# Trailer-mounted pothole-filling robot

## Who and why
- Road crews fill potholes by shovel, standing in traffic.
- They need a trailer that is towed over a hole, measures it and fills it with cold asphalt. The crew still sweeps and compacts.

## Volume and cost
- One unit a year: a working prototype.
- Aim: USD 40,000 for parts and shop work, all carried by this unit.

## Work
- Fill anywhere in at least 700 x 700 mm of road without moving the trailer.
- Deliver at least 10 litres a minute.
- Carry at least 140 litres of loose mix (about 1.7 kg a litre).
- One person walks aboard with bags and loads over an edge no higher than 1.35 m above where they stand.
- Make its own electricity on site.

## Towing
- 50.8 mm ball on a height-adjustable drawbar; seven-way 12 V socket for lights and brakes; safety chains and breakaway braking.
- At most 1,750 kg with a full load of mix.
- 10 to 15% of the weight on the ball, empty or full.
- At most 5.6 m long and 3.4 m high; road law allows 2.59 m width.
- At least 170 mm of road clearance when towed, hanging chains aside.

## Safety
- Loading openings to ISO 13857: no hand reaches moving machinery.
- Where people can reach the moving outlet, it pushes sideways with less than 200 N.
- An emergency stop within reach from the road on each side.

## Environment
- Outdoors all year, with rain, grit and road spray.
- The crew's own tarpaulin must stretch over the bed, with 1.9 m of standing room for the loader.

**Design reasoning**

**What the brief comes down to**

A full load is 140 litres or more at 1.7 kg a litre. I plan for 165 litres, or 280 kg. The trailer is towed over broken roads, so the running gear needs reserve. The working end must sweep 700 mm both ways close to the road, yet travel at least 170 mm above it. With only one unit to carry the cost, every mould or press tool would be paid for by a single part.

**Getting mix from waist height to above the hole**

The mix should fall to the hole by gravity, because a pump for sticky asphalt with stones is costly. So it must start high over an open bay.

- A hopper straight above the bay needs about 620 mm of height on top of a 2.05 m tower. Its edge would be 2.14 m above the deck, against the allowed 1.35 m.
- A smooth belt holds loose mix up to about 20 degrees. The lift is 1.38 m, so it needs 1.38 / tan 20 = 3.8 m, more than the whole 3.7 m bed.
- An auger at 45 degrees fits. It runs from a low hopper behind the bay to a discharge head above it.

The hopper is 650 mm square with its rim at 1,740 mm, which is 1.21 m above the deck. Band and pyramid hold 99 + 66 = 165 litres.

**Leading the stream over the hole**

An outdoor robot arm would take a large share of the 40,000 dollars. Three like linear modules do the job instead: one on each side of the bay and one across. Each has a 40 x 80 aluminium profile, a size 15 rail and a 16 x 20 ball screw. Both strokes are 800 mm. A 150 mm hose joins the head to the nozzle.

About 30 kg moves with the bridge. A 10% slope asks 29 N, and reaching 150 mm/s in 0.1 s asks 45 N. A 0.9 N m stepper gives up to 2π x 0.9 x 0.9 / 0.02 = 254 N through its screw, and the bridge has two. A belt at 60 mm a turn would leave the carriage's single motor 94 N before losses, short of the 150 N I want in hand for the hose and grit. The drivers limit each axis to 150 N, and power-off brakes hold it on a slope.

A welded frame is never quite parallel. The bridge is therefore clamped on the left table and floats 4 mm each way on the right one, with 0.3 mm of play. Rolled plate varies by more than that, so both tables are milled on their faces and in their slots.

A 24 V actuator raises the nozzle 150 mm on two 20 mm rods. Nozzle, rods, hose share and mix weigh about 12 kg, or 118 N against its 200 N. A rubber skirt forms the lowest part, since it may meet the heap.

**The auger and its drive**

The flights are 148 mm across in a 158 mm bore, with 75 mm pitch. A quarter full, a turn moves 0.27 litres; at 43 rpm that is over 11 litres a minute.

If the tube packs solid it holds about 60 kg. Wall friction then asks 600 N x 0.6 x 0.074 m = 27 N m, and lifting about 5 N m more. The 1.1 kW motor gives about 6.1 N m x 40 x 0.95 = 230 N m. That large reserve is for cold, sticky mix. The inverter caps a jam at 460 N m, within the reducer's 500.

The screw's core is a 48 x 5 pipe. The 40 kg screw sags about 1.8 mm between its bearings, within the 5 mm gap. The upper flange bearing takes the thrust. At the wet lower end the bearing stands 65 mm off beyond a packing gland, so what leaks drops out before it reaches the balls.

The reducer rides on the screw's shaft. Four pins in elastic bushes take only its torque, so it isn't forced out of line.

**A tower that straddles the bay**

The head end puts about 100 kg on its support. One 50 mm square post, 1.52 m tall, would lean about 14 mm at half a g sideways. Four legs of the same 50 x 50 x 3 tube, with feet 1,888 mm apart lengthwise, leave the bay free and brace each other. The feet have 16 mm holes for M10 bolts under thick washers, which gives 3 mm each way for weld distortion. Where the bolts of tower and auger pass the timber deck, steel sleeves carry the clamping.

**Trailer and shelter**

Full, the trailer weighs about 1,480 kg. On one axle each 825 kg tyre would carry about 685 kg, too near its limit for potholed roads. Two axles halve that. Axles, springs, wheels, coupler and fenders are bought. The tail gate folds down as the ramp. Three galvanised hoops carry the tarpaulin over the auger motor.

**How one unit is made**

- Frame, tower and gate: mostly S235 tube, sawn square or mitred, drilled and welded; the gate's hoop is bent.
- Hopper, neck, head and brackets: laser-cut sheet, bent where needed.
- Shaft stubs and pillars: turned. Gantry plates and blocks: milled aluminium.
- Funnel and auger tail guard: printed in nylon powder, since a mould can't pay for itself.

**Power, cables and stops**

A 4.5 kW petrol generator feeds a load of 2.2 kW. Two contactors in series cut the inverter and the 48 V drive supply. The safety relay also cuts the lift. The cross motor's 12 mm cable runs in an energy chain of R100, which is 8.3 cable diameters against the 7.5 it needs. The lift's cable comes down the hose.

**Assembly and service**

The chassis is welded first. Then come the running gear, the gantry, the deck and the tower. The auger goes on with its screw and drive fitted, followed by hopper, hose, controls, front wall, canopy and gate. A door under the tube's lowest end opens for cleaning. The packing can be renewed with its bearing in place. The canopy's ridge rail passes just over the auger motor and must come out before motor or reducer is drawn off.

**Check against the brief**

- Area: met, 800 x 800 mm.
- Measuring the hole: to be tested. The depth camera hangs 1,190 mm above the road and sees at least 1,190 x tan 36 = 865 mm each way; the 700 mm field ends 750 mm from it.
- Delivery: to be tested; 11 litres a minute assumes a quarter-full screw.
- Load of mix: met, 165 litres. Loading edge: met, 1.21 m.
- Own electricity: met, 2.2 of 4.5 kW.
- Ball, lights, brakes and breakaway: met, with a 50.8 mm coupler, a seven-way plug, four electric brakes and a battery for them. Chains: **missed**; their eyes bend over at about 4 kN of forward pull before they carry in tension. Each must become a welded lug that holds the whole trailer, 1,750 kg x 9.81 = 17 kN; its plate and weld have to be worked out, then tested.
- Mass: to be tested; about 1,480 kg full by estimate.
- Ball load: **missed**. It is about 10% empty. The hopper lies 135 mm behind the axles' middle, so 280 kg takes 11 kg off the ball and leaves under 8%. The axles must move 180 mm aft with their fenders, and the hanger cheeks that would then run into the auger's bearer and a post on each side must be cut narrower. The centre of gravity, now 255 mm ahead of them full and 345 mm empty, then gives 435 / 3,635 = 12% and 525 / 3,635 = 14%, less about 1% for the gear's own shift; both have to be weighed at the ball. Until then the trailer stays off the road.
- Size: met, 5.04 m long, 2.43 m wide and 3.01 m high.
- Clearance: met at rest, 196 mm under the axle bolts with the nozzle raised. The lift's actuator hangs at 199 mm and dips with the springs, so its clearance on rough roads is to be tested.
- Loading openings: met; 38 mm squares lie 720 mm above the flights, where 200 mm is asked.
- Sideways push: **missed**. Each axis is set to 150 N, but both together push √2 x 150 = 212 N, where less than 200 N is asked. The limits must come down to 125 N, or 177 N together. That leaves the bridge 125 - 29 - 45 = 51 N for hose and grit, which has to be tested too. Downward the lift can press with 300 N on top of the nozzle's own weight, so feet must stay out. The ram must lift the nozzle without being able to pull it down, so that only its weight, about 118 N unless the hose is plugged, can come on a foot. Whether it still sinks by itself where the hose is taut has to be tested, and how it is kept from hopping on the road worked out.
- Stops: met, one at the bay on each side, 0.7 m above the road.
- Weather: to be tested. The main outdoor boxes are sealed, but the monitor isn't and relies on the tarpaulin. It must give way to a sealed one. The stop boxes and the depth camera carry no sealing class either, and need types that do.
- Standing room: met, about 2.1 m.
- Cost: not costed; parts and shop work have to be priced before release. Stock tube, bought trailer parts, like modules and no tooling serve it.

Other weak spots: at the front corners the hose spans 1,422 mm in a straight line, and a little more with its bends, of its 1,429 mm free length, so it mustn't be cut shorter. Nothing senses a plug in it; the discharge head must get a level sensor that stops the auger. A ball screw may keep 0.3 mm of end play, which filling tolerates.

**A light ball, weak chain eyes, a nozzle that presses and an unsealed monitor**

The model that follows still shows the axles, chain eyes, ram and monitor as they were. All four hold up its release, and so do the drivers' limits, the missing plug sensor and the unrated stop boxes and camera.

design.py (build123d, millimetres) builds the pieces and their assembly, and ends with product, the parts list, where each made piece names the folder of its shop programs. Its other words: bodies: what moves as one, the first standing still; joins: how the copies of a body hold; joints: a tree, each at 0 in the pose drawn; stops: copies that meet at the end of a range; couples: gears, screws, belts and cables; rolls: how it runs on the floor; cables: drawn only; order: each copy with the way it comes from, and how far; show: about six seconds of the product at work; along: threaded on before the wire is fixed; slings: cloth or cord fast to two bodies; bends: pressed aside as the other moves; carries: the load of its use; yearly: how many are made in a year; spec: the ratings, loads, sizes and flows of such a product; drives: what moves each axis; tools: tool points with their payload. Part 1 of 7:

FILE: design.py
"""Pothole-filling robot on a tandem trailer: an auger lifts cold asphalt from a hopper to the top of a tower
and a gantry in the open front bay leads the hose that it falls through. x runs to the tail, left is -y."""

import math
import re
from functools import cache
from itertools import pairwise

from build123d import *


X, Y, Z = Vector(1, 0, 0), Vector(0, 1, 0), Vector(0, 0, 1)
SIDES = (-1, 1)  # left, right
LOW = (Align.CENTER, Align.CENTER, Align.MIN)
CLEAR = {3: 3.4, 4: 4.5, 5: 5.5, 6: 6.6, 8: 9, 10: 11, 12: 13}  # clearance holes; a hole at a thread's own size is tapped
PITCH = {3: 0.5, 4: 0.7, 5: 0.8, 6: 1, 8: 1.25, 10: 1.5, 12: 1.75}
UNC_D, UNC_PITCH, UNC_CLEAR = 9.53, 1.59, 10.3  # 3/8-16 UNC


def sin(a):
    return math.sin(math.radians(a))


def cos(a):
    return math.cos(math.radians(a))


def tan(a):
    return math.tan(math.radians(a))


def slope(rise, run):
    return math.degrees(math.atan(rise / run))


def box_tube(w, h, wall):
    return {"type": "box", "w": w, "h": h, "wall": wall, "r": wall + 1}


def round_tube(d, wall):
    return {"type": "tube", "d": d, "wall": wall}


# Chassis
SQ, WALL = 50, 3
SQUARE = box_tube(SQ, SQ, WALL)
BED_L, FRAME_Y, FRAME_Z, DECK_Z, RAIL_Z = 3700, 925, 410, 530, 800
FRAME_TUBE = box_tube(SQ, DECK_Z - FRAME_Z, WALL)
FRAME_MID_Z, INNER_Y, POST_Y, OUTER_Y = (FRAME_Z + DECK_Z) / 2, FRAME_Y - SQ, FRAME_Y + SQ / 2, FRAME_Y + SQ
POST_XS = [SQ / 2 + k * (BED_L - SQ) / 6 for k in range(7)]
POST_L = RAIL_Z - SQ - FRAME_Z
POST_HOLE, POST_HOLE_ZS, CORNER_HOLE_ZS, STAKE_HOLE_ZS = 10, (550, 645), range(570, 700, 42), (605, 660)
PLANK_W, PLANK_T, PLANK_PITCH, DECK_X = 190, 40, 194, 1640
PLANK_YS = [k * PLANK_PITCH for k in range(-4, 5)]
UNDER_DECK = DECK_Z - PLANK_T
CROSS_TUBE, CROSS_XS = box_tube(SQ, UNDER_DECK - FRAME_Z, WALL), (1760, 2760, 3620)
BEARER_TUBE = box_tube(100, SQ, WALL)
LARGE_SLEEVE, SMALL_SLEEVE = round_tube(16, 2.5), round_tube(14, 2.5)  # welded into tubes that bolts would crush, and dressed flush
DECK_SLEEVE_D = 24  # steel through the planks, so that no bolt of tower or auger clamps wood
RIVET_HOLE, RIVET_SINK, RIVET_L = 9, 11, 14  # countersunk rivet nut M6
POCKET_XS, POCKET_Z, POCKET_H = (370, 980), 420, 90
SHEET_T, SHEET_X, SHEET_ENDS, SHEET_SCREW_XS = 2, 55, (1265, 1700), range(250, 1500, 300)
SHEET_SEAMS, BAY_STOP_XS, BAY_STOP_Z = ((310, 4), (1145, 14)), (715, 200), 705  # seams: where and how wide
STAKE_Y, STAKE_Z, STAKE_POCKET, CAP_T = 300, 425, box_tube(60, 60, 4), 5
FRONT_X, FRONT_Y = -CAP_T - SQ / 2, OUTER_Y - 5
TONGUE = {"type": "channel", "w": 100, "h": 50, "wall": 5}
TONGUE_ANGLE, TONGUE_Y, TONGUE_X, TONGUE_L = 25, 500, -940, 2035  # the 50 degrees of a stock A-frame coupler; TONGUE_Y: outer face under the bed's front
MIDDLE_TUBE, MIDDLE_X, MIDDLE_Y = box_tube(SQ, 60, WALL), -790, 48
MOUNT_X, MOUNT_TUBE, MOUNT_L, LATCH_X, LATCH_PITCH = -690, round_tube(50, 5), 45, -520, 90
BALL_X, BALL_D, JACK_X, JACK_CIRCLE, COUPLER_X, COUPLER_T = -1260, 50.8, -985, 94, -765, 5  # 2 inch hitch ball and the A-frame jack's three-bolt flange
CHAIN_X, CHAIN_Y, CHAIN_EYE_D, CHAIN_EYE, CHAIN_EYE_R = -897, 55, 10, 40, 15  # the safety chains hang from eyes under the tongue
LINK_D, LINK_PITCH, LINK_W, HOOK_L, HOOK_W, LINKS = 8, 32, 27, 75, 38, (2, 12, 3)  # chain 8 x 32; links that hang down, round and up again
CHAIN_Z, CHAIN_R = FRAME_Z - TONGUE["w"] - CHAIN_EYE + CHAIN_EYE_D / 2, LINK_PITCH / 2 / sin(90 / LINKS[1])
HOOK_X, HOOK_Z = CHAIN_X - 2 * CHAIN_R, CHAIN_Z + (LINKS[2] - LINKS[0]) * LINK_PITCH + HOOK_L
BREAKAWAY_AT, BATTERY_Y, BATTERY_PITCH = 310, -140, 120
PLUG_AT, LEAD_TURN_AT, LEAD_TURN_R = 950, 50, 38  # the plug's lead of 2 m reaches 700 past the ball; unhitched, it lies doubled in the tongue
MARKER_X, POCKET_PIN_Z = 230, 488
REAR_LAMP_YS, REAR_LAMP_Z, PLATE_HOLDER_Y, PLATE_HOLDER_PITCH = (-850, -200, 0, 200, 850), 442, -620, 178
FENDER_T, FENDER_W, FENDER_R, FENDER_LIP = 2, 240, 110, 28
FENDER_LINE = [(-890, 300), (-872, 590), (-680, 756), (680, 756), (872, 590), (890, 300)]
STEP_T, STEP_Z, STEP_H, STEP_D, STEP_LAMP = 3, 430, 130, 42, (190, 45)

# Running gear
AXLE_X, AXLE_GAP, TYRE_R, TYRE_W, RIM_R, HUB_Y = 2195, 838, 340, 205, 190.5, 1107
AXLE_XS = (AXLE_X - AXLE_GAP / 2, AXLE_X + AXLE_GAP / 2)
BEAD_R = RIM_R - 1  # the tyre grips its rim
STUD_CIRCLE, STUD_D, HUB_D, WHEEL_T, CONE_D, CONE_H = 127, 12.7, 82, 5, 14, 4  # five half-inch studs on 5 inches, with 60 degree cone seats
AXLE_D, AXLE_DROP, SEAT_H = 60, 102, 40
SPRING_Y, SPRING_L, SPRING_W, LEAF_T, EYE_Z = FRAME_Y - SQ / 2, 640, 45, 7, 350
SPRING_Z = TYRE_R - AXLE_DROP + SEAT_H
HANGER_XS = (AXLE_XS[0] - SPRING_L / 2, AXLE_X, AXLE_XS[1] + SPRING_L / 2)
CHEEK_T, CHEEK_TOP, CHEEK_W, CHEEK_R = 6, 480, 90, 25
PIVOT_HOLE, PIVOT_THREAD, EYE_BORE, EYE_W, PIVOT_GRIP = 14.3, 11.11, 17.5, SQ - 1, SQ + 2 * CHEEK_T  # 9/16 inch shackle bolts with a 7/16-20 end; the bushed eyes have 1 of side play
ROCKER_REACH, ROCKER_DROP, SHACKLE_W = 70, 65, 34
SHACKLE_RUN = AXLE_GAP / 2 - SPRING_L / 2 - ROCKER_REACH
SHACKLE_L = math.hypot(SHACKLE_RUN, ROCKER_DROP)
U_SPAN, U_GAP, TIE_T, CENTRE_SEAT = 72.2, 64, 8, 13.5  # the head of each spring's centre bolt locates the axle in its seat
SPARE_X, SPARE_Z, SPARE_Y, SPARE_PLATE_T, SPARE_PLATE_D = 745, 700, 1085, 12, 180

# Tower
TOP_Z, TOP_XS, TOP_Y = 2050, (720, 955), 170
FOOT_XS, FOOT_Y, FOOT_T, FOOT_PLATE, FOOT_BOLTS = (172, 2060), 465, 6, (100, 170), (56, 130)
FOOT_HOLE, WASHER_T = 16, 4  # under thick washers the feet shift 3 each way, which takes up what the weldments stray
LEG_Z0, LEG_Z1 = DECK_Z + FOOT_T, TOP_Z - SQ
RUNG_ZS, SIDE_TUBE = (840, 1165, 1480), box_tube(40, 40, WALL)
HEAD_BOLT_YS = (-105, 0, 105)
CAMERA_X, CAMERA_Y, CAMERA_PLATE_T, CAMERA_PITCH = 875, 400, 5, 110

# Auger: s runs up its axis, t square to it toward the sky
AUGER_ANGLE, AUGER_MID = 45, 1590
AUGER = Pos(AUGER_MID, 0, AUGER_MID) * Rot(0, AUGER_ANGLE - 90, 0)
UP_AUGER, OVER_AUGER = Vector(-cos(AUGER_ANGLE), 0, sin(AUGER_ANGLE)), Vector(sin(AUGER_ANGLE), 0, cos(AUGER_ANGLE))
AUGER_TUBE, TUBE_S0, TUBE_S1 = round_tube(168, 5), -1205, 1195
TUBE_R = AUGER_TUBE["d"] / 2
PORT_W, PORT_R, INLET, OUTLET = 130, 20, (-1075, -885), (890, 1060)
CLEANOUT, CLEANOUT_W = (-1190, -1095), 90  # under the tube's lowest end
DOOR, DOOR_T, DOOR_GAP, DOOR_WRAP, DRAIN_D, DRAIN_S = (-1199, -1080), 4, 0.5, 100, 6, -1181
RIB_SS, RIB_T, RIB_TS, DOOR_SCREW_T, DOOR_SWITCH_T = (-1158, -1105), 15, (-112, -60), -100, -72
FLANGE, FLANGE_T, END_T, FLANGE_BOLTS = (200, 230), 10, 12, (120, 200)
HEAD_S, TAIL_S = TUBE_S1 + FLANGE_T + END_T, TUBE_S0 - FLANGE_T - END_T
PIPE, PIPE_S0, PIPE_S1 = round_tube(48, 5), -1195, 1185
FLIGHT_D, FLIGHT_PITCH, FLIGHT_T, FLIGHTS, FLIGHT_S, FLIGHT_GAP = 148, 75, 6, 29, -1187, 0.05  # the gap is the root of the weld from turn to turn
SHAFT_D, SPIGOT_D, SPIGOT_L, DRIVE_COLLAR, TAIL_COLLAR, CROSS_BOLT_ATS, TAIL_BOLT_AT, CROSS_HOLE = 30, 37.6, 90, 11, 26, (58, 28), 45, 10.2
KEY, KEY_S, KEYWAY_DEEP = (50, 8, 7), 1335, 4  # DIN 6885 A 8 x 7
SEAL_W, UCF_BOLTS, UCF_H = 9, 83, 40.2  # V-ring 30 S and UCF206
PACKING_SEAT, PACKING_FLANGE_T, PACKING, PILLAR_D, STAND_OFF = 50, 8, (42, 4, 28), 20, 65  # the tail's bearing stands off beyond a packing gland
BOX_H, FOLLOWER, FOLLOWER_Z, GLAND_STUD_PITCH, GLAND_STUD_TOP = 32, (52, 96, 8), 38, 76, 56  # a follower on two M6 studs, with 6 of take-up; a spanner meets each nut between two pillars
GEARCASE_S, GEARCASE_H, SPACER_FLATS, SPACER_BOLTS = 1290, 95, 24, (136, 132)
TORQUE_PIN, TORQUE_BUSH_D, TORQUE_GAP = (16, 13), 28, 3  # the reducer rides on the stub; its spacers only take the torque, in elastic bushes
COVER_TOP, HOLLOW_OUT, END_WASHER_T, THRUST_SLEEVE = GEARCASE_H + 12, 3, 8, round_tube(38, 3.5)
DRIVE_STUB_L, TAIL_STUB_L = GEARCASE_S + COVER_TOP - PIPE_S1, STAND_OFF + 78
VANE_R, VANE_T, VANE_Z, COUNTER_T = 44, 5, TAIL_STUB_L - PIPE_S0 + TAIL_S, 32
GUARD_W, GUARD_WALL, GUARD_FOOT, GUARD_BOLTS, GUARD_SEAM = 128, 4, 6, (160, 90), 0.6
COUNTER_AXIS, MOTOR_AXIS, MOTOR_S, MOTOR_CIRCLE, MOTOR_PILOT = 84, 143, 1505, 149.2, 114.3  # NEMA 56C face
FIRST_STAGE, SECOND_STAGE = 20 / 3, 6  # 40 to 1
ARM, ARM_Y = (30, 240, 5), -70

# Discharge head, neck and hopper
HEAD_T, HEAD_BASE_T, HEAD_XS, HEAD_Y, HOSE_X = 3, 5, (753, 935), 124, 840
HEAD_Z, HEAD_BASE_Y, HEAD_HOLE = TOP_Z + HEAD_BASE_T, 150, (165, 190)
FUNNEL_T, FUNNEL_Y, FUNNEL_WALL, FUNNEL_MOUTH, FUNNEL_H, FUNNEL_SPIGOT = 10, 135, 4, (180, 200), 45, 60
HOPPER_X, NECK_L, NECK_T, NECK_Z, NECK_NOTCH = 2330, 180, 6, 1120, 90
NECK_XS = (HOPPER_X - NECK_L / 2, HOPPER_X + NECK_L / 2)
BASE_X, BASE_PLATE, BASE_BOLTS, STAND_FLARE_Z = 2295, (170, 330), (60, 270), 790
THROAT, NECK_FLANGE, NECK_FLANGE_T, HOPPER_FLANGE_T, THROAT_BOLTS = 160, 240, 8, 8, 210
HOPPER_W, HOPPER_T, BAND_Z, RIM_Z, RIM_W = 650, 4, 1500, 1740, 45
THROAT_Z = NECK_Z + NECK_FLANGE_T + HOPPER_FLANGE_T
GRATE_W, GRATE_T, GRATE_TAB, GRATE_SWITCH_X = 666, 4, 35, -200
OPENING, OPENING_PITCH, OPENINGS = 38, 46, 12  # ISO 13857 asks 200 behind squares of up to 40; the flights lie 720 under the grate
BAR, BAR_L, BAR_PITCH, BAR_COUNT = {"type": "rect", "w": 6, "h": 25}, 548, 2 * OPENING_PITCH, 5  # on edge under every second web
WELD_ON_HINGE_L = 80  # length
WELD_ON_HINGE_D = 16  # barrel diameter
WELD_ON_HINGE_PIN = 9  # pin diameter
WELD_ON_HINGE_LIFT = 29  # height that the door lifts to come off
WELD_ON_HINGE_RING = 1.5  # thickness of the brass ring between the halves
WELD_ON_HINGE_NIPPLE = 0  # 1 if the upper half has a grease nipple M6, else 0
GRATE_HINGE_Y, GRATE_HINGE_OFF, GRATE_SWING = 200, WELD_ON_HINGE_D / 2 + 0.1, 110  # the axis lies so far off the hopper's wall and the grate
VIBRATOR_AT, VIBRATOR_BOLTS, PAD, PAD_T = 190, (50, 90), (100, 130), 10  # so far up the right slope
SWITCH_D, SWITCH_REACH, SWITCH_TAIL, SWITCH_GAP = 12, 30, 26, 2  # M12 x 1 proximity switch
GUARD_H = VANE_Z + VANE_T + SWITCH_GAP + SWITCH_REACH

# Gantry: three like modules
BEAM_W, BEAM_H, BEAM_L, CELL = 40, 80, 1000, 20  # profile 40 x 80, slot 8
T_SLOT = [(4.1, 0), (4.1, 4.3), (10, 4.3), (10, 6.5), (4.5, 12.3)]
BEAM_ROOM = [(17, 7), (12, 7), (5, 13)]
SLOT_LIP = T_SLOT[1][1]
GANTRY_X, GANTRY_Y, LEDGE = 450, 560, {"type": "angle", "w": 50, "h": 50, "wall": 5}
LEDGE_X, LEDGE_BOLT_US, LEDGE_ACROSS, LEDGE_HOLE, SHIM_T = 215, (100, 500, 900), 31, 11, 3  # each beam is shimmed level and shifted parallel
BEAM_Z = FRAME_Z + LEDGE["wall"] + SHIM_T
GUIDE_L, GUIDE_H, GUIDE_PITCH, GUIDE_SCREWS, BLOCK_TOP, BLOCK_GAP, BLOCK_HOLES = 980, 15, 60, 17, 108, 90, 26  # rail size 15
SCREW_V, SCREW_W, SCREW_LEAD, NUT_D, NUT_CIRCLE = 50, 45, 20, 28, 38  # ball screw 1620
PLATE_T, PLATE_V, PLATE_H, BUFFER_V, SENSOR_V, BUFFER_W, TIE_SCREW = 16, 84, 131, 62, 28, 111, (-8, 105)
FIXED_D, FLOAT_D, BEARING_W, LIP_D, SEAT_DEEP, SPACER_L = 28, 26, 8, 24, 13, 5  # bearings 7001 and 6000
SEAT_FLOOR, PLATE_PINS, PLATE_PIN_D, PLATE_PIN_IN = PLATE_T - SEAT_DEEP, ((15, 5), (15, 75)), 4, 8
NEMA_HOLES, NEMA_PILOT, HOUSING, HOUSING_L, HOUSING_LIP, STEPPER_L, SOCKET_AT = 47.14, 38.1, 60, 64, 7, (51, 103), 80  # NEMA 23
COVER_T, COVER_R, COVER_VS, COVER_SCREW_WS, COVER_SCREW_V, BRUSH_V = 1.5, 3, (-26, 24), (45, 95), 5, -22  # COVER_VS: where its roof and its tray end
NUT_BLOCK, NUT_BLOCK_FOOT, NUT_BLOCK_SCREWS = (40, 50), 25, 30
TABLE_L, TABLE_T, TABLE_VS, TABLE_TONGUE, BRIDGE_BOLT_VS = 160, 15, (-20, 80), (44, -148), (-80, -120)
FLOAT_SLEEVE_D, FLOAT, FLOAT_PLAY, STRAP_T = 16, 4, 0.3, 4  # on the right table the bridge slides FLOAT each way
STROKE_MIN, STROKE_MAX, BRIDGE_U, CARRIAGE_U = 100, 900, 150, 450
BRIDGE_X, BRIDGE_Z = GANTRY_X + BRIDGE_U, BEAM_Z + BLOCK_TOP + TABLE_T
TIE_L, TIE_X, TIE_Z = 2 * GANTRY_Y + 16, GANTRY_X + BEAM_L + PLATE_T + BEAM_H / 2, BEAM_Z + TIE_SCREW[1]
JUNCTION_Y, JUNCTION_BOLTS = 400, 190
TRACK_W, TRACK_H, TRACK_WALL, TRACK_R, TRACK_L, TRACK_END, TRACK_Y = 35, 25, 5, 100, 760, 40, 852  # the bridge's energy chain
TRACK_ARM, TRACK_ARM_SCREWS, TRACK_END_SCREWS, TRAY_XS = (44, 5), 28, 16, (490, 1060)
TRACK_ARM_X, TRACK_ARM_Y, TRACK_ARM_Z = BRIDGE_X + SCREW_V, BEAM_L / 2 + PLATE_T + HOUSING_L / 2, BRIDGE_Z + SCREW_W + HOUSING / 2
TRACK_Z = TRACK_ARM_Z + TRACK_ARM[1]  # its moving end stands on the arm, so that the tray clears the tongue
TRACK_X, TRAY_Z = GANTRY_X + BEAM_L / 2 + SCREW_V, TRACK_Z - 2 * TRACK_R  # its fixed end lies at the middle of the stroke
LOOP_X = (TRACK_X + TRACK_ARM_X - TRACK_END + math.pi * TRACK_R - TRACK_L) / 2
BRACKET_T, BRACKET_V, BRACKET_Z, NOZZLE_OFFSET = 8, 38, 375, 170
NOZZLE_X, NOZZLE_Y = BRIDGE_X - NOZZLE_OFFSET, CARRIAGE_U - BEAM_L / 2
NOZZLE, NOZZLE_Z0, NOZZLE_Z1, NOZZLE_LIFT = round_tube(150, 2), 160, 600, 150
LIFT_BLOCK, LIFT_BLOCK_Z, LIFT_SCREWS, LIFT_RODS, LIFT_ROD_D, LIFT_BUSH = (44, 150, 84), 380, (62, 54), 110, 20, (23, 21.5, 30, 1.5)  # bush: seat, length, flange
ACTUATOR_D, ACTUATOR_L, NOSE_D, NOSE_L, RAM_D = 34, 245, 22, 20, 12  # nose M22 x 1.5
LIFT_X, LIFT_TOP = NOZZLE_OFFSET - BRACKET_V - LIFT_BLOCK[0] / 2, LIFT_BLOCK_Z + LIFT_BLOCK[2]  # LIFT_X: behind the nozzle's axis
COLLAR_D, COLLAR_T, COLLAR_Z = 180, 10, 480  # even at full lift it lies before the bracket's web
APRON_T, APRON_H, APRON_GAP, APRON_EAR, APRON_SCREW_XS = 2, 190, 3, 12, (97, 121)  # the lift's guard; no finger enters its gaps to block and bracket
COLLAR_W, COLLAR_REACH = LIFT_BLOCK[1] + 2 * APRON_GAP, NOZZLE_OFFSET - BRACKET_V - APRON_GAP
APRON_X = LIFT_X - LIFT_BLOCK[0] / 2 - APRON_GAP - APRON_T
LIFT_ROD_L = COLLAR_Z - LIFT_BLOCK_Z + NOZZLE_LIFT + 10
SKIRT, SKIRT_Z, SKIRT_L = round_tube(160, 5), 50, 145  # only rubber can meet the heap or the road
HOSE_BORE, HOSE_WALL, HOSE_D, HOSE_PITCH, HOSE_CUFF = NOZZLE["d"], 1.5, 162, 19, 40
HOSE_Z0, HOSE_Z1, HOSE_RADII, HOSE_LEAN = NOZZLE_Z1 - 20, LEG_Z1 - FUNNEL_T - FUNNEL_H, (420, 220), 45

# Gate
GATE, GATE_Y, GATE_TOP, GATE_R, UPRIGHT, UPRIGHT_YS = box_tube(40, 40, 2), 905, 1740, 200, box_tube(60, 40, 2), (-645, -215, 215, 645)
KNUCKLE_D, KNUCKLE_L, KNUCKLE_GAP, HINGE_Y, HINGE_Z, GATE_SWING = 30, 40, 1, 430, 510, 113
HINGE_X, GATE_X, GATE_Z = BED_L + KNUCKLE_D / 2, BED_L + GATE["w"] / 2, HINGE_Z + KNUCKLE_D / 2
MESH_T, MESH_LONG, MESH_SHORT, MESH_STRAND = 3, 58, 26, 3.5
GATE_TAB_T, GATE_PIN_Z, PIN_D, PIN_HOLE = 6, 680, 12, 12.4
HANDLE_D, HANDLE_SPLAY, HANDLE_H, HANDLE_R = 10, 14, 62, 20

# Canopy
HOOP_XS, BOW, CANOPY_LEG, CANOPY_RAIL = (30, 1850, 3670), round_tube(38, 1.2), round_tube(35, 1.2), round_tube(28, 1.2)
SHOE_T, SHOE_L, SHOE_W, SHOE_Y, SOCKET_L = 3, 80, 62, 945, 70
LEG_LEAN, ROOF_PITCH, SHOULDER_AT, SHOULDER_R, RIDGE_R = 7, 26, 1880, 130, 200  # SHOULDER_AT: up the leg to the corner
SHOULDER_ARM, BOW_ARM, TUBE_IN, SLEEVE_BOLT_IN = 140, 165, 60, 32  # a bend reaches so far from its corner, and a straight tube is bolted so far into it
LEG_AT, SEAM_AT, SEAM_GAP, EYE_AT, LOW_RAIL_AT, EAVE_TURN = 4, 1250, 2, 35, 205, 20
SPLICE, SPLICE_L, SPLICE_BOLTS = round_tube(32, 1.2), 200, 150  # inside each leg's seam
INSERT_L, INSERT_PIN_AT, INSERT_PIN_D = 36, 28, 5
CANOPY_RAIL_L = HOOP_XS[1] - HOOP_XS[0] - BOW["d"]

# Controls and supply
STAND_X, STAND_Y, STAND_TOP, STAND_PLATE, STAND_T, STAND_BOLTS = 1760, 545, 1620, (160, 230), 8, (120, 190)  # its one post stands forward of the cabinet's lid
STAND_Z = DECK_Z + STAND_T
POST_CAP, POST_CAP_T, POST_DRAIN = SQ - WALL, 3, 8  # the stand's and the cabinet's posts are capped, and drain at the foot
CABINET_X, CABINET_W, CABINET_ZS, CABINET_D, CABINET_T, CABINET_LIP = 2070, 560, (620, 1000), 170, 2, 28  # u runs rearward from its middle
CABINET_Y, CABINET_Z, CABINET_H = INNER_Y, sum(CABINET_ZS) / 2, CABINET_ZS[1] - CABINET_ZS[0]  # its back stands over the right frame rail, and it opens to the deck
CABINET_POST_US, CABINET_POST_L = (-65, 210), 450
GLAND_US, GLAND_OUT, GLAND_HOLE = range(-225, 226, 45), 100, 20.4  # in its floor
SHARED_SEATS, THIN_CABLE, WAY_CIRCLE = range(3, 8), 4.5, 7  # three thin cables share a gland at each of these seats
PANEL_W, PANEL_ZS, PANEL_T, PANEL_GAP, PANEL_BOLT_ZS = 490, (690, 968), 4, 10, (703, 955)
BUSH_D = 20  # of the spacers behind the panel and in the funnel's flange
PANEL_OUT = CABINET_T + PANEL_GAP + PANEL_T
DIN_U, DIN_Z, DIN_L, DIN_SCREWS = -8, 898, 450, 426  # top-hat rail 35 x 7.5
DIN_UNITS = {  # places, width, height, depth
    "Contactor": ((122, 170), 45, 77, 86), "Lift driver": ((87,), 18, 90, 70), "Safety relay": ((52,), 45, 97, 115),
    "Control supply": ((-17,), 68, 135, 132), "Earth terminal": ((-83,), 36, 60, 56), "Drive supply": ((-158,), 85, 124, 125)}
RAIL_STOP = (10, 46, 19)
DRIVER_US, DRIVER_Z, DRIVER_HOLES = (-215, -165, -115), 765, 112
BOARD, BOARD_T, BOARD_HOLES, BOARD_U, BOARD_Z, STANDOFF = (170, 100), 2, (160, 90), 70, 770, 10
BOARD_PLUGS = {"supply": (-62, 40), "safety": (-40, 40), "left": (60, 40), "right": (38, 40), "cross": (16, 40), "lift": (-58, -40),
               "limits": (20, -40), "counter": (-8, -40), "inverter": (58, -40), "computer": (-5, 38)}
LID_PITCH, JAMB_W, GASKET_W, GASKET_T, LID_GAP = (178, 174), 26, 22, 3, 2  # the foam is squeezed to LID_GAP
LID_SCREWS = [(i * LID_PITCH[0] / 2, j * LID_PITCH[1]) for i in (-3, -1, 1, 3) for j in (-1, 0, 1) if j or abs(i) == 3]
INVERTER_ZS, COMPUTER_ZS = (1430, 1555), (1160, 1230)
MONITOR_X, MONITOR_Z, MONITOR_PLATE, MONITOR_PLATE_T, VESA = 2335, 1305, 130, 5, 100  # VESA 100
MONITOR_ARM_Y = STAND_Y + SQ  # the arm laps the post, high over the cabinet's opening
MONITOR_Y = MONITOR_ARM_Y + SQ / 2 + MONITOR_PLATE_T
STOP_HOLES, BREAKER_BOX, BREAKER_HOLES = ((-20, -27), (20, 27)), (80, 150, 72), ((-28, -60), (28, 60))
STOP_DEEP, STOP_WINDOW = 53, 54  # the left stop's box stands behind its sheet, and its mushroom looks out through a window
STOP_AT, RESET_AT, BREAKER_AT = (15, 945), (15, 862), (130, 900)  # on the cabinet's back, in reach over the top rail
GENERATOR_X, GENERATOR_Y, GENERATOR_BOLTS = 3200, 70, (380, 560)
SHIELD_X, SHIELD_Y, SHIELD_W, SHIELD_H, SHIELD_T, SHIELD_FOOT, SHIELD_BOLTS = 2900, -228, 455, 340, 2, 50, 320
CAN_AT, CAN, CAN_R = (3095, 700), (200, 240, 290), 40
HOLDER_T, HOLDER_H, HOLDER_FOOT, HOLDER_BOLTS, CAN_STRAP_Z, CAN_STRAP_W = 3, 200, 110, ((35, -55), (85, -55)), 90, 25  # behind the can
HOLDER_X, HOLDER_W = CAN_AT[0] + CAN[0] / 2, CAN[1] - 2 * CAN_R

TOWER_BOLTS = [[(x + i * FOOT_BOLTS[0] / 2, s * FOOT_Y + j * FOOT_BOLTS[1] / 2) for s in SIDES for i in SIDES for j in SIDES] for x in FOOT_XS]
AUGER_BOLTS = [(BASE_X + i * BASE_BOLTS[0] / 2, j * BASE_BOLTS[1] / 2) for i in SIDES for j in SIDES]
STAND_FIXINGS = [(STAND_X + i * STAND_BOLTS[0] / 2, STAND_Y + j * STAND_BOLTS[1] / 2) for i in SIDES for j in SIDES]
SHIELD_FIXINGS = [(SHIELD_X - SHIELD_FOOT / 2 - 5, SHIELD_Y + j * SHIELD_BOLTS / 2) for j in SIDES]
GENERATOR_FIXINGS = [(GENERATOR_X + i * GENERATOR_BOLTS[0] / 2, GENERATOR_Y + j * GENERATOR_BOLTS[1] / 2) for i in SIDES for j in SIDES]
HOLDER_FIXINGS = [(HOLDER_X + x, CAN_AT[1] + y) for x, y in HOLDER_BOLTS]
BEARER_FIXINGS, DECK_FIXINGS = TOWER_BOLTS[1] + AUGER_BOLTS, STAND_FIXINGS + SHIELD_FIXINGS + HOLDER_FIXINGS


# ---------------------------------------------------------------- features that many pieces share

def facing(origin, z=Z, x=None):
    """A place whose z looks along z."""
    return Plane(Vector(origin), x_dir=x, z_dir=z).location


def lying(origin, along, up=Z):
    """A place for a bar that runs along its own x."""
    return facing(origin, up, along)


def grid(a, b, x=0, y=0):
    return [(x + i * a / 2, y + j * b / 2) for i in SIDES for j in SIDES]


def ring(d, count, start=0):
    return [(d / 2 * cos(start + k * 360 / count), d / 2 * sin(start + k * 360 / count)) for k in range(count)]


def holes(d, points, way=Z, depth=None):
    """Holes from the points along way, or right through both ways."""
    with Locations(*[facing(p, way) for p in points]):
        Cylinder(d / 2, depth or 300, align=LOW if depth else Align.CENTER, mode=Mode.SUBTRACT)


def blind_holes(d, points, way, depth):
    """Tapped blind holes, with the tap drill's run-out and point."""
    core, deep = (d - PITCH[d]) / 2, depth + 3 * PITCH[d]
    holes(d, points, way, depth)
    holes(2 * core, points, way, deep)
    with Locations(*[facing(Vector(p) + way * deep, way) for p in points]):
        Cone(core, 0, core / tan(59), align=LOW, mode=Mode.SUBTRACT)


def rivet_holes(points, way):
    """Seats for countersunk rivet nuts, in the one wall that way enters."""
    with Locations(*[facing(p, -way) for p in points]):
        CounterSinkHole(RIVET_HOLE / 2, RIVET_SINK / 2, depth=5, counter_sink_angle=90)


def disc(d, z0, z1, at=(0, 0), mode=Mode.ADD):
    with Locations((*at, z0)):
        Cylinder(d / 2, z1 - z0, align=LOW, mode=mode)


def rod(d, a, b, mode=Mode.ADD):
    with Locations(facing(a, Vector(b) - Vector(a))):
        Cylinder(d / 2, (Vector(b) - Vector(a)).length, align=LOW, mode=mode)


def block(xs, ys, zs, r=0, mode=Mode.ADD):
    """A box between two values on each axis, its edges rounded by r."""
    solid = Solid.make_box(xs[1] - xs[0], ys[1] - ys[0], zs[1] - zs[0], Plane((xs[0], ys[0], zs[0])))
    add(solid.fillet(r, solid.edges()) if r else solid, mode=mode)


def about(size):
    return -size / 2, size / 2


def hexagon(flats, z0, z1, mode=Mode.ADD):
    with BuildSketch(Plane.XY.offset(z0)) as outline:
        RegularPolygon(flats / 2, 6, major_radius=False)
    extrude(outline.sketch, amount=z1 - z0, mode=mode)


def turned(profile, mode=Mode.ADD):
    """Revolves (radius, z) corners about z."""
    with BuildSketch(Plane.XZ) as outline:
        Polygon(*profile, align=None)
    revolve(outline.sketch, axis=Axis.Z, mode=mode)


def polygon(corners, r=0):
    with BuildSketch() as outline:
        Polygon(*corners, align=None)
        if r:
            fillet(outline.vertices(), r)
    return outline.sketch


def rectangle(a, b, r=3, x=0, y=0):
    with BuildSketch() as outline:
        with Locations((x, y)):
            RectangleRounded(a, b, r) if r else Rectangle(a, b)
    return outline.sketch


def section_of(section):
    """The outline of a stock section."""
    kind, wall, w, h = section["type"], section.get("wall"), section.get("w"), section.get("h")
    with BuildSketch() as outline:
        if kind == "box":
            RectangleRounded(w, h, section["r"])
            RectangleRounded(w - 2 * wall, h - 2 * wall, section["r"] - wall, mode=Mode.SUBTRACT)
        elif kind == "tube":
            Circle(section["d"] / 2)
            Circle(section["d"] / 2 - wall, mode=Mode.SUBTRACT)
        elif kind == "rect":
            Rectangle(w, h)
        elif kind == "channel":
            Rectangle(w, h, align=(Align.CENTER, Align.MIN))
            with Locations((0, wall)):
                Rectangle(w - 2 * wall, h, align=(Align.CENTER, Align.MIN), mode=Mode.SUBTRACT)
        elif kind == "angle":
            Polygon((0, 0), (w, 0), (w, wall), (wall, wall), (wall, h), (0, h), align=None)
        else:
            Polygon(*section["outline"], align=None)
            Polygon(*section["holes"][0], align=None, mode=Mode.SUBTRACT)
    return outline.sketch


def saw_off(section, length, start=(0, 0), end=(0, 0)):
    """A length of stock along x; start and end are the mitre and bevel of its cuts."""
    over = 150 if any(start + end) else 0
    extrude(Plane.YZ.offset(-over) * section_of(section), amount=length + 2 * over, dir=X)
    if over:
        split(bisect_by=Plane((0, 0, 0), z_dir=(1, -tan(start[0]), -tan(start[1]))), keep=Keep.TOP)
        split(bisect_by=Plane((length, 0, 0), z_dir=(1, -tan(end[0]), -tan(end[1]))), keep=Keep.BOTTOM)


def plate(outline, t, mode=Mode.ADD):
    extrude(outline, amount=t, dir=Z, mode=mode)


def folded(line, t, r):
    """The section of a bent sheet: one face follows line, the other lies t to its left; r is the inside radius."""
    near = [Vector(p) for p in line]
    ways = [(b - a).normalized() for a, b in pairwise(near)]
    lefts = [Z.cross(w) for w in ways]
    far = [near[0] + lefts[0] * t, *(p + (a + b) * t / (1 + a.dot(b)) for p, a, b in zip(near[1:], lefts, lefts[1:])), near[-1] + lefts[-1] * t]
    with BuildSketch() as outline:
        Polygon(*near, *far[::-1], align=None)
        for k, (a, b) in enumerate(pairwise(ways), 1):
            inner, outer = (far[k], near[k]) if a.cross(b).Z > 0 else (near[k], far[k])
            fillet(outline.vertices().sort_by_distance(inner)[0], r)
            fillet(outline.vertices().sort_by_distance(outer)[0], r + t)
    return outline.sketch


def fold(line, t, r, width):
    """A bent sheet whose section lies in x and z, as wide as width about y = 0."""
    extrude(Plane.XZ.offset(width / 2) * folded(line, t, r), amount=width, dir=Y)


def bent(section, corners, radii):
    """Sweeps a section along straights and bends that lie in x and z."""
    with BuildLine(Plane.XZ) as path:
        FilletPolyline(*corners, radius=radii)
    way = Vector(corners[1][0] - corners[0][0], 0, corners[1][1] - corners[0][1])
    sweep(Plane((corners[0][0], 0, corners[0][1]), x_dir=Y, z_dir=way) * section, path=path.wire())


def circle(d):
    with BuildSketch() as outline:
        Circle(d / 2)
    return outline.sketch


# ---------------------------------------------------------------- chassis

@cache
def make_frame_rail():
    with BuildPart() as rail:
        saw_off(FRAME_TUBE, BED_L - SQ, (45, 0), (-45, 0))
        rivet_holes([(MARKER_X - SQ / 2, -SQ / 2, 0)], Y)
    return rail.part


@cache
def make_front_member():
    with BuildPart() as member:
        saw_off(FRAME_TUBE, 2 * FRAME_Y - SQ, (45, 0), (-45, 0))
        rivet_holes([(FRAME_Y - SQ / 2 - BATTERY_Y + s * BATTERY_PITCH / 2, -SQ / 2, 0) for s in SIDES], Y)
    return member.part


@cache
def make_rear_member():
    with BuildPart() as member:
        saw_off(FRAME_TUBE, 2 * FRAME_Y - SQ, (45, 0), (-45, 0))
        ys = [*REAR_LAMP_YS, *(PLATE_HOLDER_Y + s * PLATE_HOLDER_PITCH / 2 for s in SIDES)]
        rivet_holes([(FRAME_Y - SQ / 2 + y, -SQ / 2, REAR_LAMP_Z - FRAME_MID_Z) for y in ys], Y)
    return member.part


@cache
def make_cross_member():
    with BuildPart() as member:
        saw_off(CROSS_TUBE, 2 * INNER_Y)
        rivet_holes([(INNER_Y + y, 0, CROSS_TUBE["h"] / 2) for y in PLANK_YS], -Z)
    return member.part


def bearer(bolts, x):
    with BuildPart() as member:
        saw_off(BEARER_TUBE, 2 * INNER_Y)
        holes(LARGE_SLEEVE["d"], [(INNER_Y + y, x - bx, 0) for bx, y in bolts])
    return member.part


@cache
def make_tower_bearer():
    return bearer(TOWER_BOLTS[0], FOOT_XS[0])


@cache
def make_auger_bearer():
    return bearer(AUGER_BOLTS, BASE_X)


def plain_bar(section, length, start=(0, 0), end=(0, 0)):
    with BuildPart() as bar:
        saw_off(section, length, start, end)
    return bar.part


def upright_tube(section, length):
    with BuildPart() as tube:
        plate(section_of(section), length)
    return tube.part


@cache
def make_large_sleeve():
    return upright_tube(LARGE_SLEEVE, SQ)


@cache
def make_small_sleeve():
    return upright_tube(SMALL_SLEEVE, SQ)


@cache
def make_deck_sleeve():
    return sleeve(DECK_SLEEVE_D, CLEAR[10], PLANK_T)


@cache
def make_tongue():
    with BuildPart() as tongue:
        saw_off(TONGUE, TONGUE_L)
        holes(CLEAR[6], [(BREAKAWAY_AT, 0, 0)], Z, TONGUE["wall"])
    return tongue.part


@cache
def make_middle_tube():
    with BuildPart() as tube:
        saw_off(MIDDLE_TUBE, SQ - MIDDLE_X)
        rivet_holes([(LATCH_X - MIDDLE_X + s * LATCH_PITCH / 2, -SQ / 2, 0) for s in SIDES], Y)
    return tube.part


@cache
def make_pipe_mount():
    with BuildPart() as mount:
        saw_off(MOUNT_TUBE, MOUNT_L)
        holes(14, [(MOUNT_L - 18, 0, 0)], Y)
    return mount.part


CHAIN_EYE_CORNERS = [(s * CHAIN_EYE / 2, -down) for s, down in ((-1, 0), (-1, CHAIN_EYE), (1, CHAIN_EYE), (1, 0))]


@cache
def make_chain_eye():
    with BuildPart() as eye:
        bent(circle(CHAIN_EYE_D), CHAIN_EYE_CORNERS, CHAIN_EYE_R)
    return eye.part


@cache
def make_post():
    """Its outer wall, at +z, has holes for the hooks of straps."""
    with BuildPart() as post:
        saw_off(SQUARE, POST_L)
        holes(POST_HOLE, [(z - FRAME_Z, 0, SQ / 2) for z in POST_HOLE_ZS], -Z, WALL)
    return post.part


@cache
def make_corner_post():
    with BuildPart() as post:
        saw_off(SQUARE, POST_L)
        holes(POST_HOLE, [(POST_HOLE_ZS[1] - FRAME_Z, 0)])
        holes(POST_HOLE, [(z - FRAME_Z, -SQ / 2, 0) for z in CORNER_HOLE_ZS], Y, WALL)
    return post.part


@cache
def make_gate_post():
    with BuildPart() as post:
        saw_off(SQUARE, POST_L)
        holes(PIN_HOLE, [(GATE_PIN_Z - FRAME_Z, 0, 0)])
    return post.part


@cache
def make_top_rail():
    with BuildPart() as rail:
        saw_off(SQUARE, BED_L)
        holes(SMALL_SLEEVE["d"], [(x, 0, 0) for x in HOOP_XS], Y)
        rivet_holes([(x, SQ / 2, 0) for x in SHEET_SCREW_XS], -Y)
    return rail.part


@cache
def make_rail_cap():
    with BuildPart() as cap:
        plate(rectangle(SQ, SQ, SQUARE["r"]), CAP_T)
        holes(CLEAR[8], [(0, 0)])
    return cap.part


@cache
def make_stake_pocket():
    with BuildPart() as pocket:
        saw_off(BEARER_TUBE, POCKET_H)
        holes(PIN_HOLE, [(POCKET_PIN_Z - POCKET_Z, 0, 0)], Y)
    return pocket.part


@cache
def make_front_pocket():
    return plain_bar(STAKE_POCKET, POCKET_H)


@cache
def make_front_stake():
    with BuildPart() as stake:
        saw_off(SQUARE, RAIL_Z - SQ - STAKE_Z)
        holes(POST_HOLE, [(z - STAKE_Z, -SQ / 2, 0) for z in STAKE_HOLE_ZS], Y, WALL)
    return stake.part


@cache
def make_front_rail():
    with BuildPart() as rail:
        saw_off(SQUARE, 2 * FRONT_Y)
        holes(SMALL_SLEEVE["d"], [(FRONT_Y + s * POST_Y, 0, 0) for s in SIDES], Y)
    return rail.part


@cache
def make_front_sheet():
    with BuildPart() as sheet:
        plate(rectangle(2 * FRAME_Y - 4, RAIL_Z - DECK_Z - 10, y=(RAIL_Z - DECK_Z - 10) / 2), SHEET_T)
    return sheet.part


def side_sheet(k):
    end, (seam, wide), high = SHEET_ENDS[k], SHEET_SEAMS[k], RAIL_Z - DECK_Z
    with BuildPart() as sheet:
        plate(rectangle(end - SHEET_X, high, x=(end + SHEET_X) / 2, y=high / 2), SHEET_T)
        plate(rectangle(wide, 2 * (high - SQ), 0, seam), SHEET_T, Mode.SUBTRACT)  # its two panels hang together behind the top rail
        holes(CLEAR[6], [(x, high - SQ / 2) for x in SHEET_SCREW_XS if x < end])
        holes(CLEAR[4], [(BAY_STOP_XS[k] - SIDES[k] * x, BAY_STOP_Z - DECK_Z + z) for x, z in STOP_HOLES])
        if SIDES[k] < 0:
            holes(STOP_WINDOW, [(BAY_STOP_XS[k], BAY_STOP_Z - DECK_Z)])
    return sheet.part


@cache
def make_left_sheet():
    return side_sheet(0)


@cache
def make_right_sheet():
    return side_sheet(1)


@cache
def make_fender_back():
    (x0, _), (x1, top) = FENDER_LINE[4], FENDER_LINE[3]
    with BuildPart() as back:
        plate(polygon([(-x0 + 110, DECK_Z - 20), (x0 - 110, DECK_Z - 20), (x0 - 110, top - 95), (x1 - 45, top - FENDER_T), (45 - x1, top - FENDER_T), (110 - x0, top - 95)], 10), SHEET_T)
    return back.part


STEP_FOLD = [(STEP_D, 0), (0, 0), (0, -STEP_H)], STEP_T, STEP_T  # line, thickness, inside radius


def fender_step(side):
    with BuildPart() as step:
        fold(*STEP_FOLD, FENDER_W)
        rivet_holes([(0, side * (STEP_LAMP[0] - FENDER_W / 2), -STEP_LAMP[1])], X)
    return step.part


@cache
def make_left_hand_step():
    return fender_step(-1)


@cache
def make_right_hand_step():
    return fender_step(1)


@cache
def make_hanger_cheek():
    with BuildPart() as cheek:
        with BuildSketch() as outline:
            Polygon((-CHEEK_R, 0), (CHEEK_R, 0), (CHEEK_W / 2, FRAME_Z - EYE_Z), (CHEEK_W / 2, CHEEK_TOP - EYE_Z), (-CHEEK_W / 2, CHEEK_TOP - EYE_Z), (-CHEEK_W / 2, FRAME_Z - EYE_Z), align=None)
            Circle(CHEEK_R)
        extrude(amount=CHEEK_T)
        holes(PIVOT_HOLE, [(0, 0)])
    return cheek.part


@cache
def make_shackle():
    with BuildPart() as shackle:
        with BuildSketch():
            SlotCenterToCenter(SHACKLE_L, SHACKLE_W)
        extrude(amount=CHEEK_T)
        holes(PIVOT_HOLE, [(s * SHACKLE_L / 2, 0) for s in SIDES])
    return shackle.part


@cache
def make_tie_plate():
    with BuildPart() as tie:
        plate(rectangle(110, 100, 8), TIE_T)
        holes(CLEAR[12], grid(U_SPAN, U_GAP))
        holes(16, [(0, 0)])
    return tie.part


@cache
def make_spare_arm():
    return plain_bar(SQUARE, SPARE_Y - SPARE_PLATE_T - OUTER_Y)


SPARE_BOLTS = ring(STUD_CIRCLE, 5)[1::3]


@cache
def make_spare_plate():
    with BuildPart() as carrier:
        reach = SPARE_X - POST_XS[1] + SQ / 2 + 8  # to the arm on the post
        plate(circle(SPARE_PLATE_D), SPARE_PLATE_T)
        plate(rectangle(reach, 80, 8, -reach / 2), SPARE_PLATE_T)
        holes(12, SPARE_BOLTS)
    return carrier.part

@cache
def make_ledge():
    with BuildPart() as ledge:
        saw_off(LEDGE, CROSS_XS[0] - SQ / 2 - LEDGE_X)
        holes(LEDGE_HOLE, [(GANTRY_X - LEDGE_X + u, LEDGE_ACROSS, 0) for u in LEDGE_BOLT_US])
        holes(LEDGE_HOLE, [(GANTRY_X - LEDGE_X + u, 0, LEDGE_ACROSS) for u in LEDGE_BOLT_US], Y)  # so that it serves on either side
    return ledge.part


@cache
def make_chain_tray():
    """With the frame rail it makes a trough for the energy chain."""
    with BuildPart() as tray:
        saw_off(LEDGE, TRAY_XS[1] - TRAY_XS[0])
        holes(CLEAR[5], [(TRACK_X - TRAY_XS[0] + s * TRACK_END_SCREWS / 2, TRACK_Y - INNER_Y + LEDGE["w"]) for s in SIDES])
    return tray.part


def plank(y):
    with BuildPart() as board:
        saw_off({"type": "rect", "w": PLANK_W, "h": PLANK_T}, BED_L - SQ - 3 - DECK_X)
        with Locations(*[(x - DECK_X, 0, PLANK_T / 2) for x in CROSS_XS]):
            CounterSinkHole(CLEAR[6] / 2, 6.72, counter_sink_angle=90)
        for d, fixings in ((DECK_SLEEVE_D + 0.5, BEARER_FIXINGS), (CLEAR[10], DECK_FIXINGS + GENERATOR_FIXINGS)):
            if bolts := [(bx - DECK_X, by - y) for bx, by in fixings if abs(by - y) < PLANK_W / 2]:
                holes(d, bolts)
    return board.part


@cache
def make_edge_plank():
    return plank(PLANK_YS[0])


@cache
def make_left_outer_plank():
    return plank(PLANK_YS[1])


@cache
def make_left_mid_plank():
    return plank(PLANK_YS[2])


@cache
def make_left_inner_plank():
    return plank(PLANK_YS[3])


@cache
def make_centre_plank():
    return plank(PLANK_YS[4])


@cache
def make_right_inner_plank():
    return plank(PLANK_YS[5])


@cache
def make_right_mid_plank():
    return plank(PLANK_YS[6])


@cache
def make_right_outer_plank():
    return plank(PLANK_YS[7])


# ---------------------------------------------------------------- tower: ladder 0 is the front one, 1 the rear

def leg_point(ladder, side, z):
    share = (z - LEG_Z0) / (LEG_Z1 - LEG_Z0)
    return Vector(FOOT_XS[ladder] + share * (TOP_XS[ladder] - FOOT_XS[ladder]), side * (FOOT_Y + share * (TOP_Y - FOOT_Y)), z)


LADDER_TILTS = [slope(top - foot, LEG_Z1 - LEG_Z0) for top, foot in zip(TOP_XS, FOOT_XS)]
LADDER_FACES = [Vector(cos(a), 0, -sin(a)) for a in LADDER_TILTS]
LADDER_SPLAYS = [slope(FOOT_Y - TOP_Y, (LEG_Z1 - LEG_Z0) / cos(a)) for a in LADDER_TILTS]


def leg(ladder):
    """Both ends are cut level; turned end for end it is the left leg."""
    run = leg_point(ladder, 1, LEG_Z1) - leg_point(ladder, 1, LEG_Z0)
    along, face = run.normalized(), LADDER_FACES[ladder]
    level = (slope(-face.cross(along).Z, along.Z), slope(-face.Z, along.Z))
    return plain_bar(SQUARE, run.length, level, level)


def rung_start(ladder, z):
    return leg_point(ladder, -1, z) + Y * (SQ / 2 / cos(LADDER_SPLAYS[ladder]))


def rung(ladder, z):
    return plain_bar(SQUARE, -2 * rung_start(ladder, z).Y, (LADDER_SPLAYS[ladder], 0), (-LADDER_SPLAYS[ladder], 0))


def side_rung_end(ladder, side, z):
    return leg_point(ladder, side, z) + X * ((1 - 2 * ladder) * SQ / 2 / cos(LADDER_TILTS[ladder]))


def side_rung(z):
    return plain_bar(SIDE_TUBE, side_rung_end(1, 1, z).X - side_rung_end(0, 1, z).X, (0, LADDER_TILTS[0]), (0, LADDER_TILTS[1]))


@cache
def make_front_leg():
    return leg(0)


@cache
def make_rear_leg():
    return leg(1)


@cache
def make_low_front_rung():
    return rung(0, RUNG_ZS[0])


@cache
def make_mid_front_rung():
    return rung(0, RUNG_ZS[1])


@cache
def make_high_front_rung():
    return rung(0, RUNG_ZS[2])


@cache
def make_low_rear_rung():
    return rung(1, RUNG_ZS[0])


@cache
def make_mid_rear_rung():
    return rung(1, RUNG_ZS[1])


@cache
def make_high_rear_rung():
    return rung(1, RUNG_ZS[2])


@cache
def make_mid_side_rung():
    return side_rung(RUNG_ZS[1])


@cache
def make_high_side_rung():
    return side_rung(RUNG_ZS[2])


@cache
def make_top_bar():
    with BuildPart() as bar:
        saw_off(SQUARE, 2 * TOP_Y + SQ)
        holes(SMALL_SLEEVE["d"], [(TOP_Y + SQ / 2 + y, 0) for y in HEAD_BOLT_YS])
    return bar.part


@cache
def make_top_link():
    return plain_bar(SQUARE, TOP_XS[1] - TOP_XS[0] - SQ)


@cache
def make_tower_foot():
    with BuildPart() as foot:
        plate(rectangle(*FOOT_PLATE, 8), FOOT_T)
        holes(FOOT_HOLE, grid(*FOOT_BOLTS))
        holes(14, [(0, 0)])  # drains the leg
    return foot.part


@cache
def make_camera_plate():
    with BuildPart() as shelf:
        plate(rectangle(CAMERA_PITCH + 30, 110, 8, y=-24), CAMERA_PLATE_T)
        plate(rectangle(70, 34, 5), CAMERA_PLATE_T, Mode.SUBTRACT)  # the camera looks down through this
        holes(5, [(s * CAMERA_PITCH / 2, 0) for s in SIDES])
    return shelf.part


# ---------------------------------------------------------------- auger

PORTS = [(INLET, PORT_W, 1), (OUTLET, PORT_W, -1), (CLEANOUT, CLEANOUT_W, -1)]  # from and to, width, over or under


@cache
def make_auger_tube():
    with BuildPart() as tube:
        plate(section_of(AUGER_TUBE), TUBE_S1 - TUBE_S0)
        for (s0, s1), wide, side in PORTS:
            port = Plane((0, 0, (s0 + s1) / 2 - TUBE_S0), x_dir=Z, z_dir=side * X) * rectangle(s1 - s0, wide, PORT_R)
            extrude(port, amount=TUBE_R + 1, dir=side * X, mode=Mode.SUBTRACT)
    return tube.part


@cache
def make_tube_flange():
    with BuildPart() as flange:
        plate(rectangle(*FLANGE, 20), FLANGE_T)
        holes(AUGER_TUBE["d"] - 2 * AUGER_TUBE["wall"], [(0, 0)])
        holes(10, grid(*FLANGE_BOLTS))
    return flange.part


def end_plate():
    """z = 0 lies on the tube's flange; the bearing is bolted to the other face."""
    plate(rectangle(*FLANGE, 20), END_T)
    holes(CLEAR[10], grid(*FLANGE_BOLTS))
    holes(10, grid(UCF_BOLTS, UCF_BOLTS))


@cache
def make_head_plate():
    with BuildPart() as head:
        end_plate()
        holes(SHAFT_D + 4, [(0, 0)])
        holes(TORQUE_BUSH_D, grid(*SPACER_BOLTS))
    return head.part


@cache
def make_tail_plate():
    """The stub's collar turns in its bore with 1 of play, and keeps stones off the packing."""
    with BuildPart() as tail:
        end_plate()
        turned([(0, 0), (PACKING_SEAT / 2, 0), (PACKING_SEAT / 2, END_T - 0.5), (PACKING_SEAT / 2 + 0.5, END_T), (0, END_T)], Mode.SUBTRACT)
        holes(6, grid(*GUARD_BOLTS))
    return tail.part


@cache
def make_bearing_pillar():
    return sleeve(PILLAR_D, CLEAR[10], STAND_OFF - PACKING_FLANGE_T)


def guard_half(keep):
    """The cover of the tail's gland, bearing and vane parts in the middle, and each half comes off to its own side."""
    plate(rectangle(GUARD_BOLTS[0] + 24, GUARD_W, 12), GUARD_FOOT)
    plate(rectangle(GUARD_W, GUARD_W, 16), GUARD_H)
    plate(rectangle(GUARD_W - 2 * GUARD_WALL, GUARD_W - 2 * GUARD_WALL, 16 - GUARD_WALL), GUARD_H - GUARD_WALL, Mode.SUBTRACT)
    for y in (-30, -10, 10, 30):
        block((-GUARD_W / 2, GUARD_WALL - GUARD_W / 2), (y - 4, y + 4), (20, GUARD_H - GUARD_WALL), mode=Mode.SUBTRACT)  # what passes the packing drops out here
    holes(CLEAR[6], grid(*GUARD_BOLTS))
    split(bisect_by=Plane(keep * GUARD_SEAM / 2, z_dir=keep), keep=Keep.TOP)


COUNTER_AT = COUNTER_T * cos(45), -COUNTER_T * sin(45)


@cache
def make_tail_guard():
    """The right half, which carries the turn counter."""
    with BuildPart() as guard:
        guard_half(-Y)
        holes(SWITCH_D + 0.5, [COUNTER_AT])
    return guard.part


@cache
def make_left_tail_guard():
    with BuildPart() as guard:
        guard_half(Y)
    return guard.part


@cache
def make_counter_vane():
    """Half a disc: it passes the turn counter once a turn."""
    with BuildPart() as vane:
        with BuildSketch():
            Circle(VANE_R)
            split(bisect_by=Plane.YZ, keep=Keep.TOP)
            Circle(SHAFT_D / 2)
        extrude(amount=VANE_T)
        holes(CLEAR[8], [(0, 0)])
    return vane.part


def sleeve(d, bore, length):
    return upright_tube(round_tube(d, (d - bore) / 2), length)


SPACER_H = GEARCASE_S - HEAD_S - TORQUE_GAP
SPACER_PIN = [(TORQUE_PIN[0] / 2 - 1, -TORQUE_PIN[1]), (TORQUE_PIN[0] / 2, 1 - TORQUE_PIN[1]), (TORQUE_PIN[0] / 2, 0)]


@cache
def make_drive_spacer():
    """A spanner draws it against the gearcase on its stud; its pin sticks in a bush of the head plate."""
    with BuildPart() as spacer:
        hexagon(SPACER_FLATS, 0, SPACER_H)
        turned([(0, -TORQUE_PIN[1]), *SPACER_PIN, (0, 0)])
        blind_holes(10, [(0, 0, SPACER_H)], -Z, 22)
    return spacer.part


@cache
def make_cable_arm():
    with BuildPart() as arm:
        plate(rectangle(*ARM[:2], 3, ARM[0] / 2, ARM[1] / 2), ARM[2])
        holes(8, [(ARM[0] / 2, ARM[1] - 15)])
    return arm.part


CROSS_BOLT_SS = [PIPE_S1 - at for at in CROSS_BOLT_ATS] + [PIPE_S0 + TAIL_BOLT_AT]  # two where the torque comes in, one at the tail between two flanks


@cache
def make_screw_pipe():
    with BuildPart() as pipe:
        plate(section_of(PIPE), PIPE_S1 - PIPE_S0)
        holes(CROSS_HOLE, [(0, 0, s - PIPE_S0) for s in CROSS_BOLT_SS], Y)
    return pipe.part


FLIGHT_BORE = PIPE["d"] + 0.4
FLIGHT_MID_R = (FLIGHT_D + FLIGHT_BORE) / 4
FLIGHT_RISE = FLIGHT_T / cos(slope(FLIGHT_PITCH, 2 * math.pi * FLIGHT_MID_R))  # its thickness along the axis


def helical_strip(width, height, z, rise):
    with BuildPart() as strip:
        with BuildSketch(Plane.XZ):
            with Locations((FLIGHT_MID_R, z)):
                Rectangle(width, height)
        sweep(path=Helix(FLIGHT_PITCH, rise, FLIGHT_MID_R, mode=Mode.PRIVATE), is_frenet=True)
    return strip.part
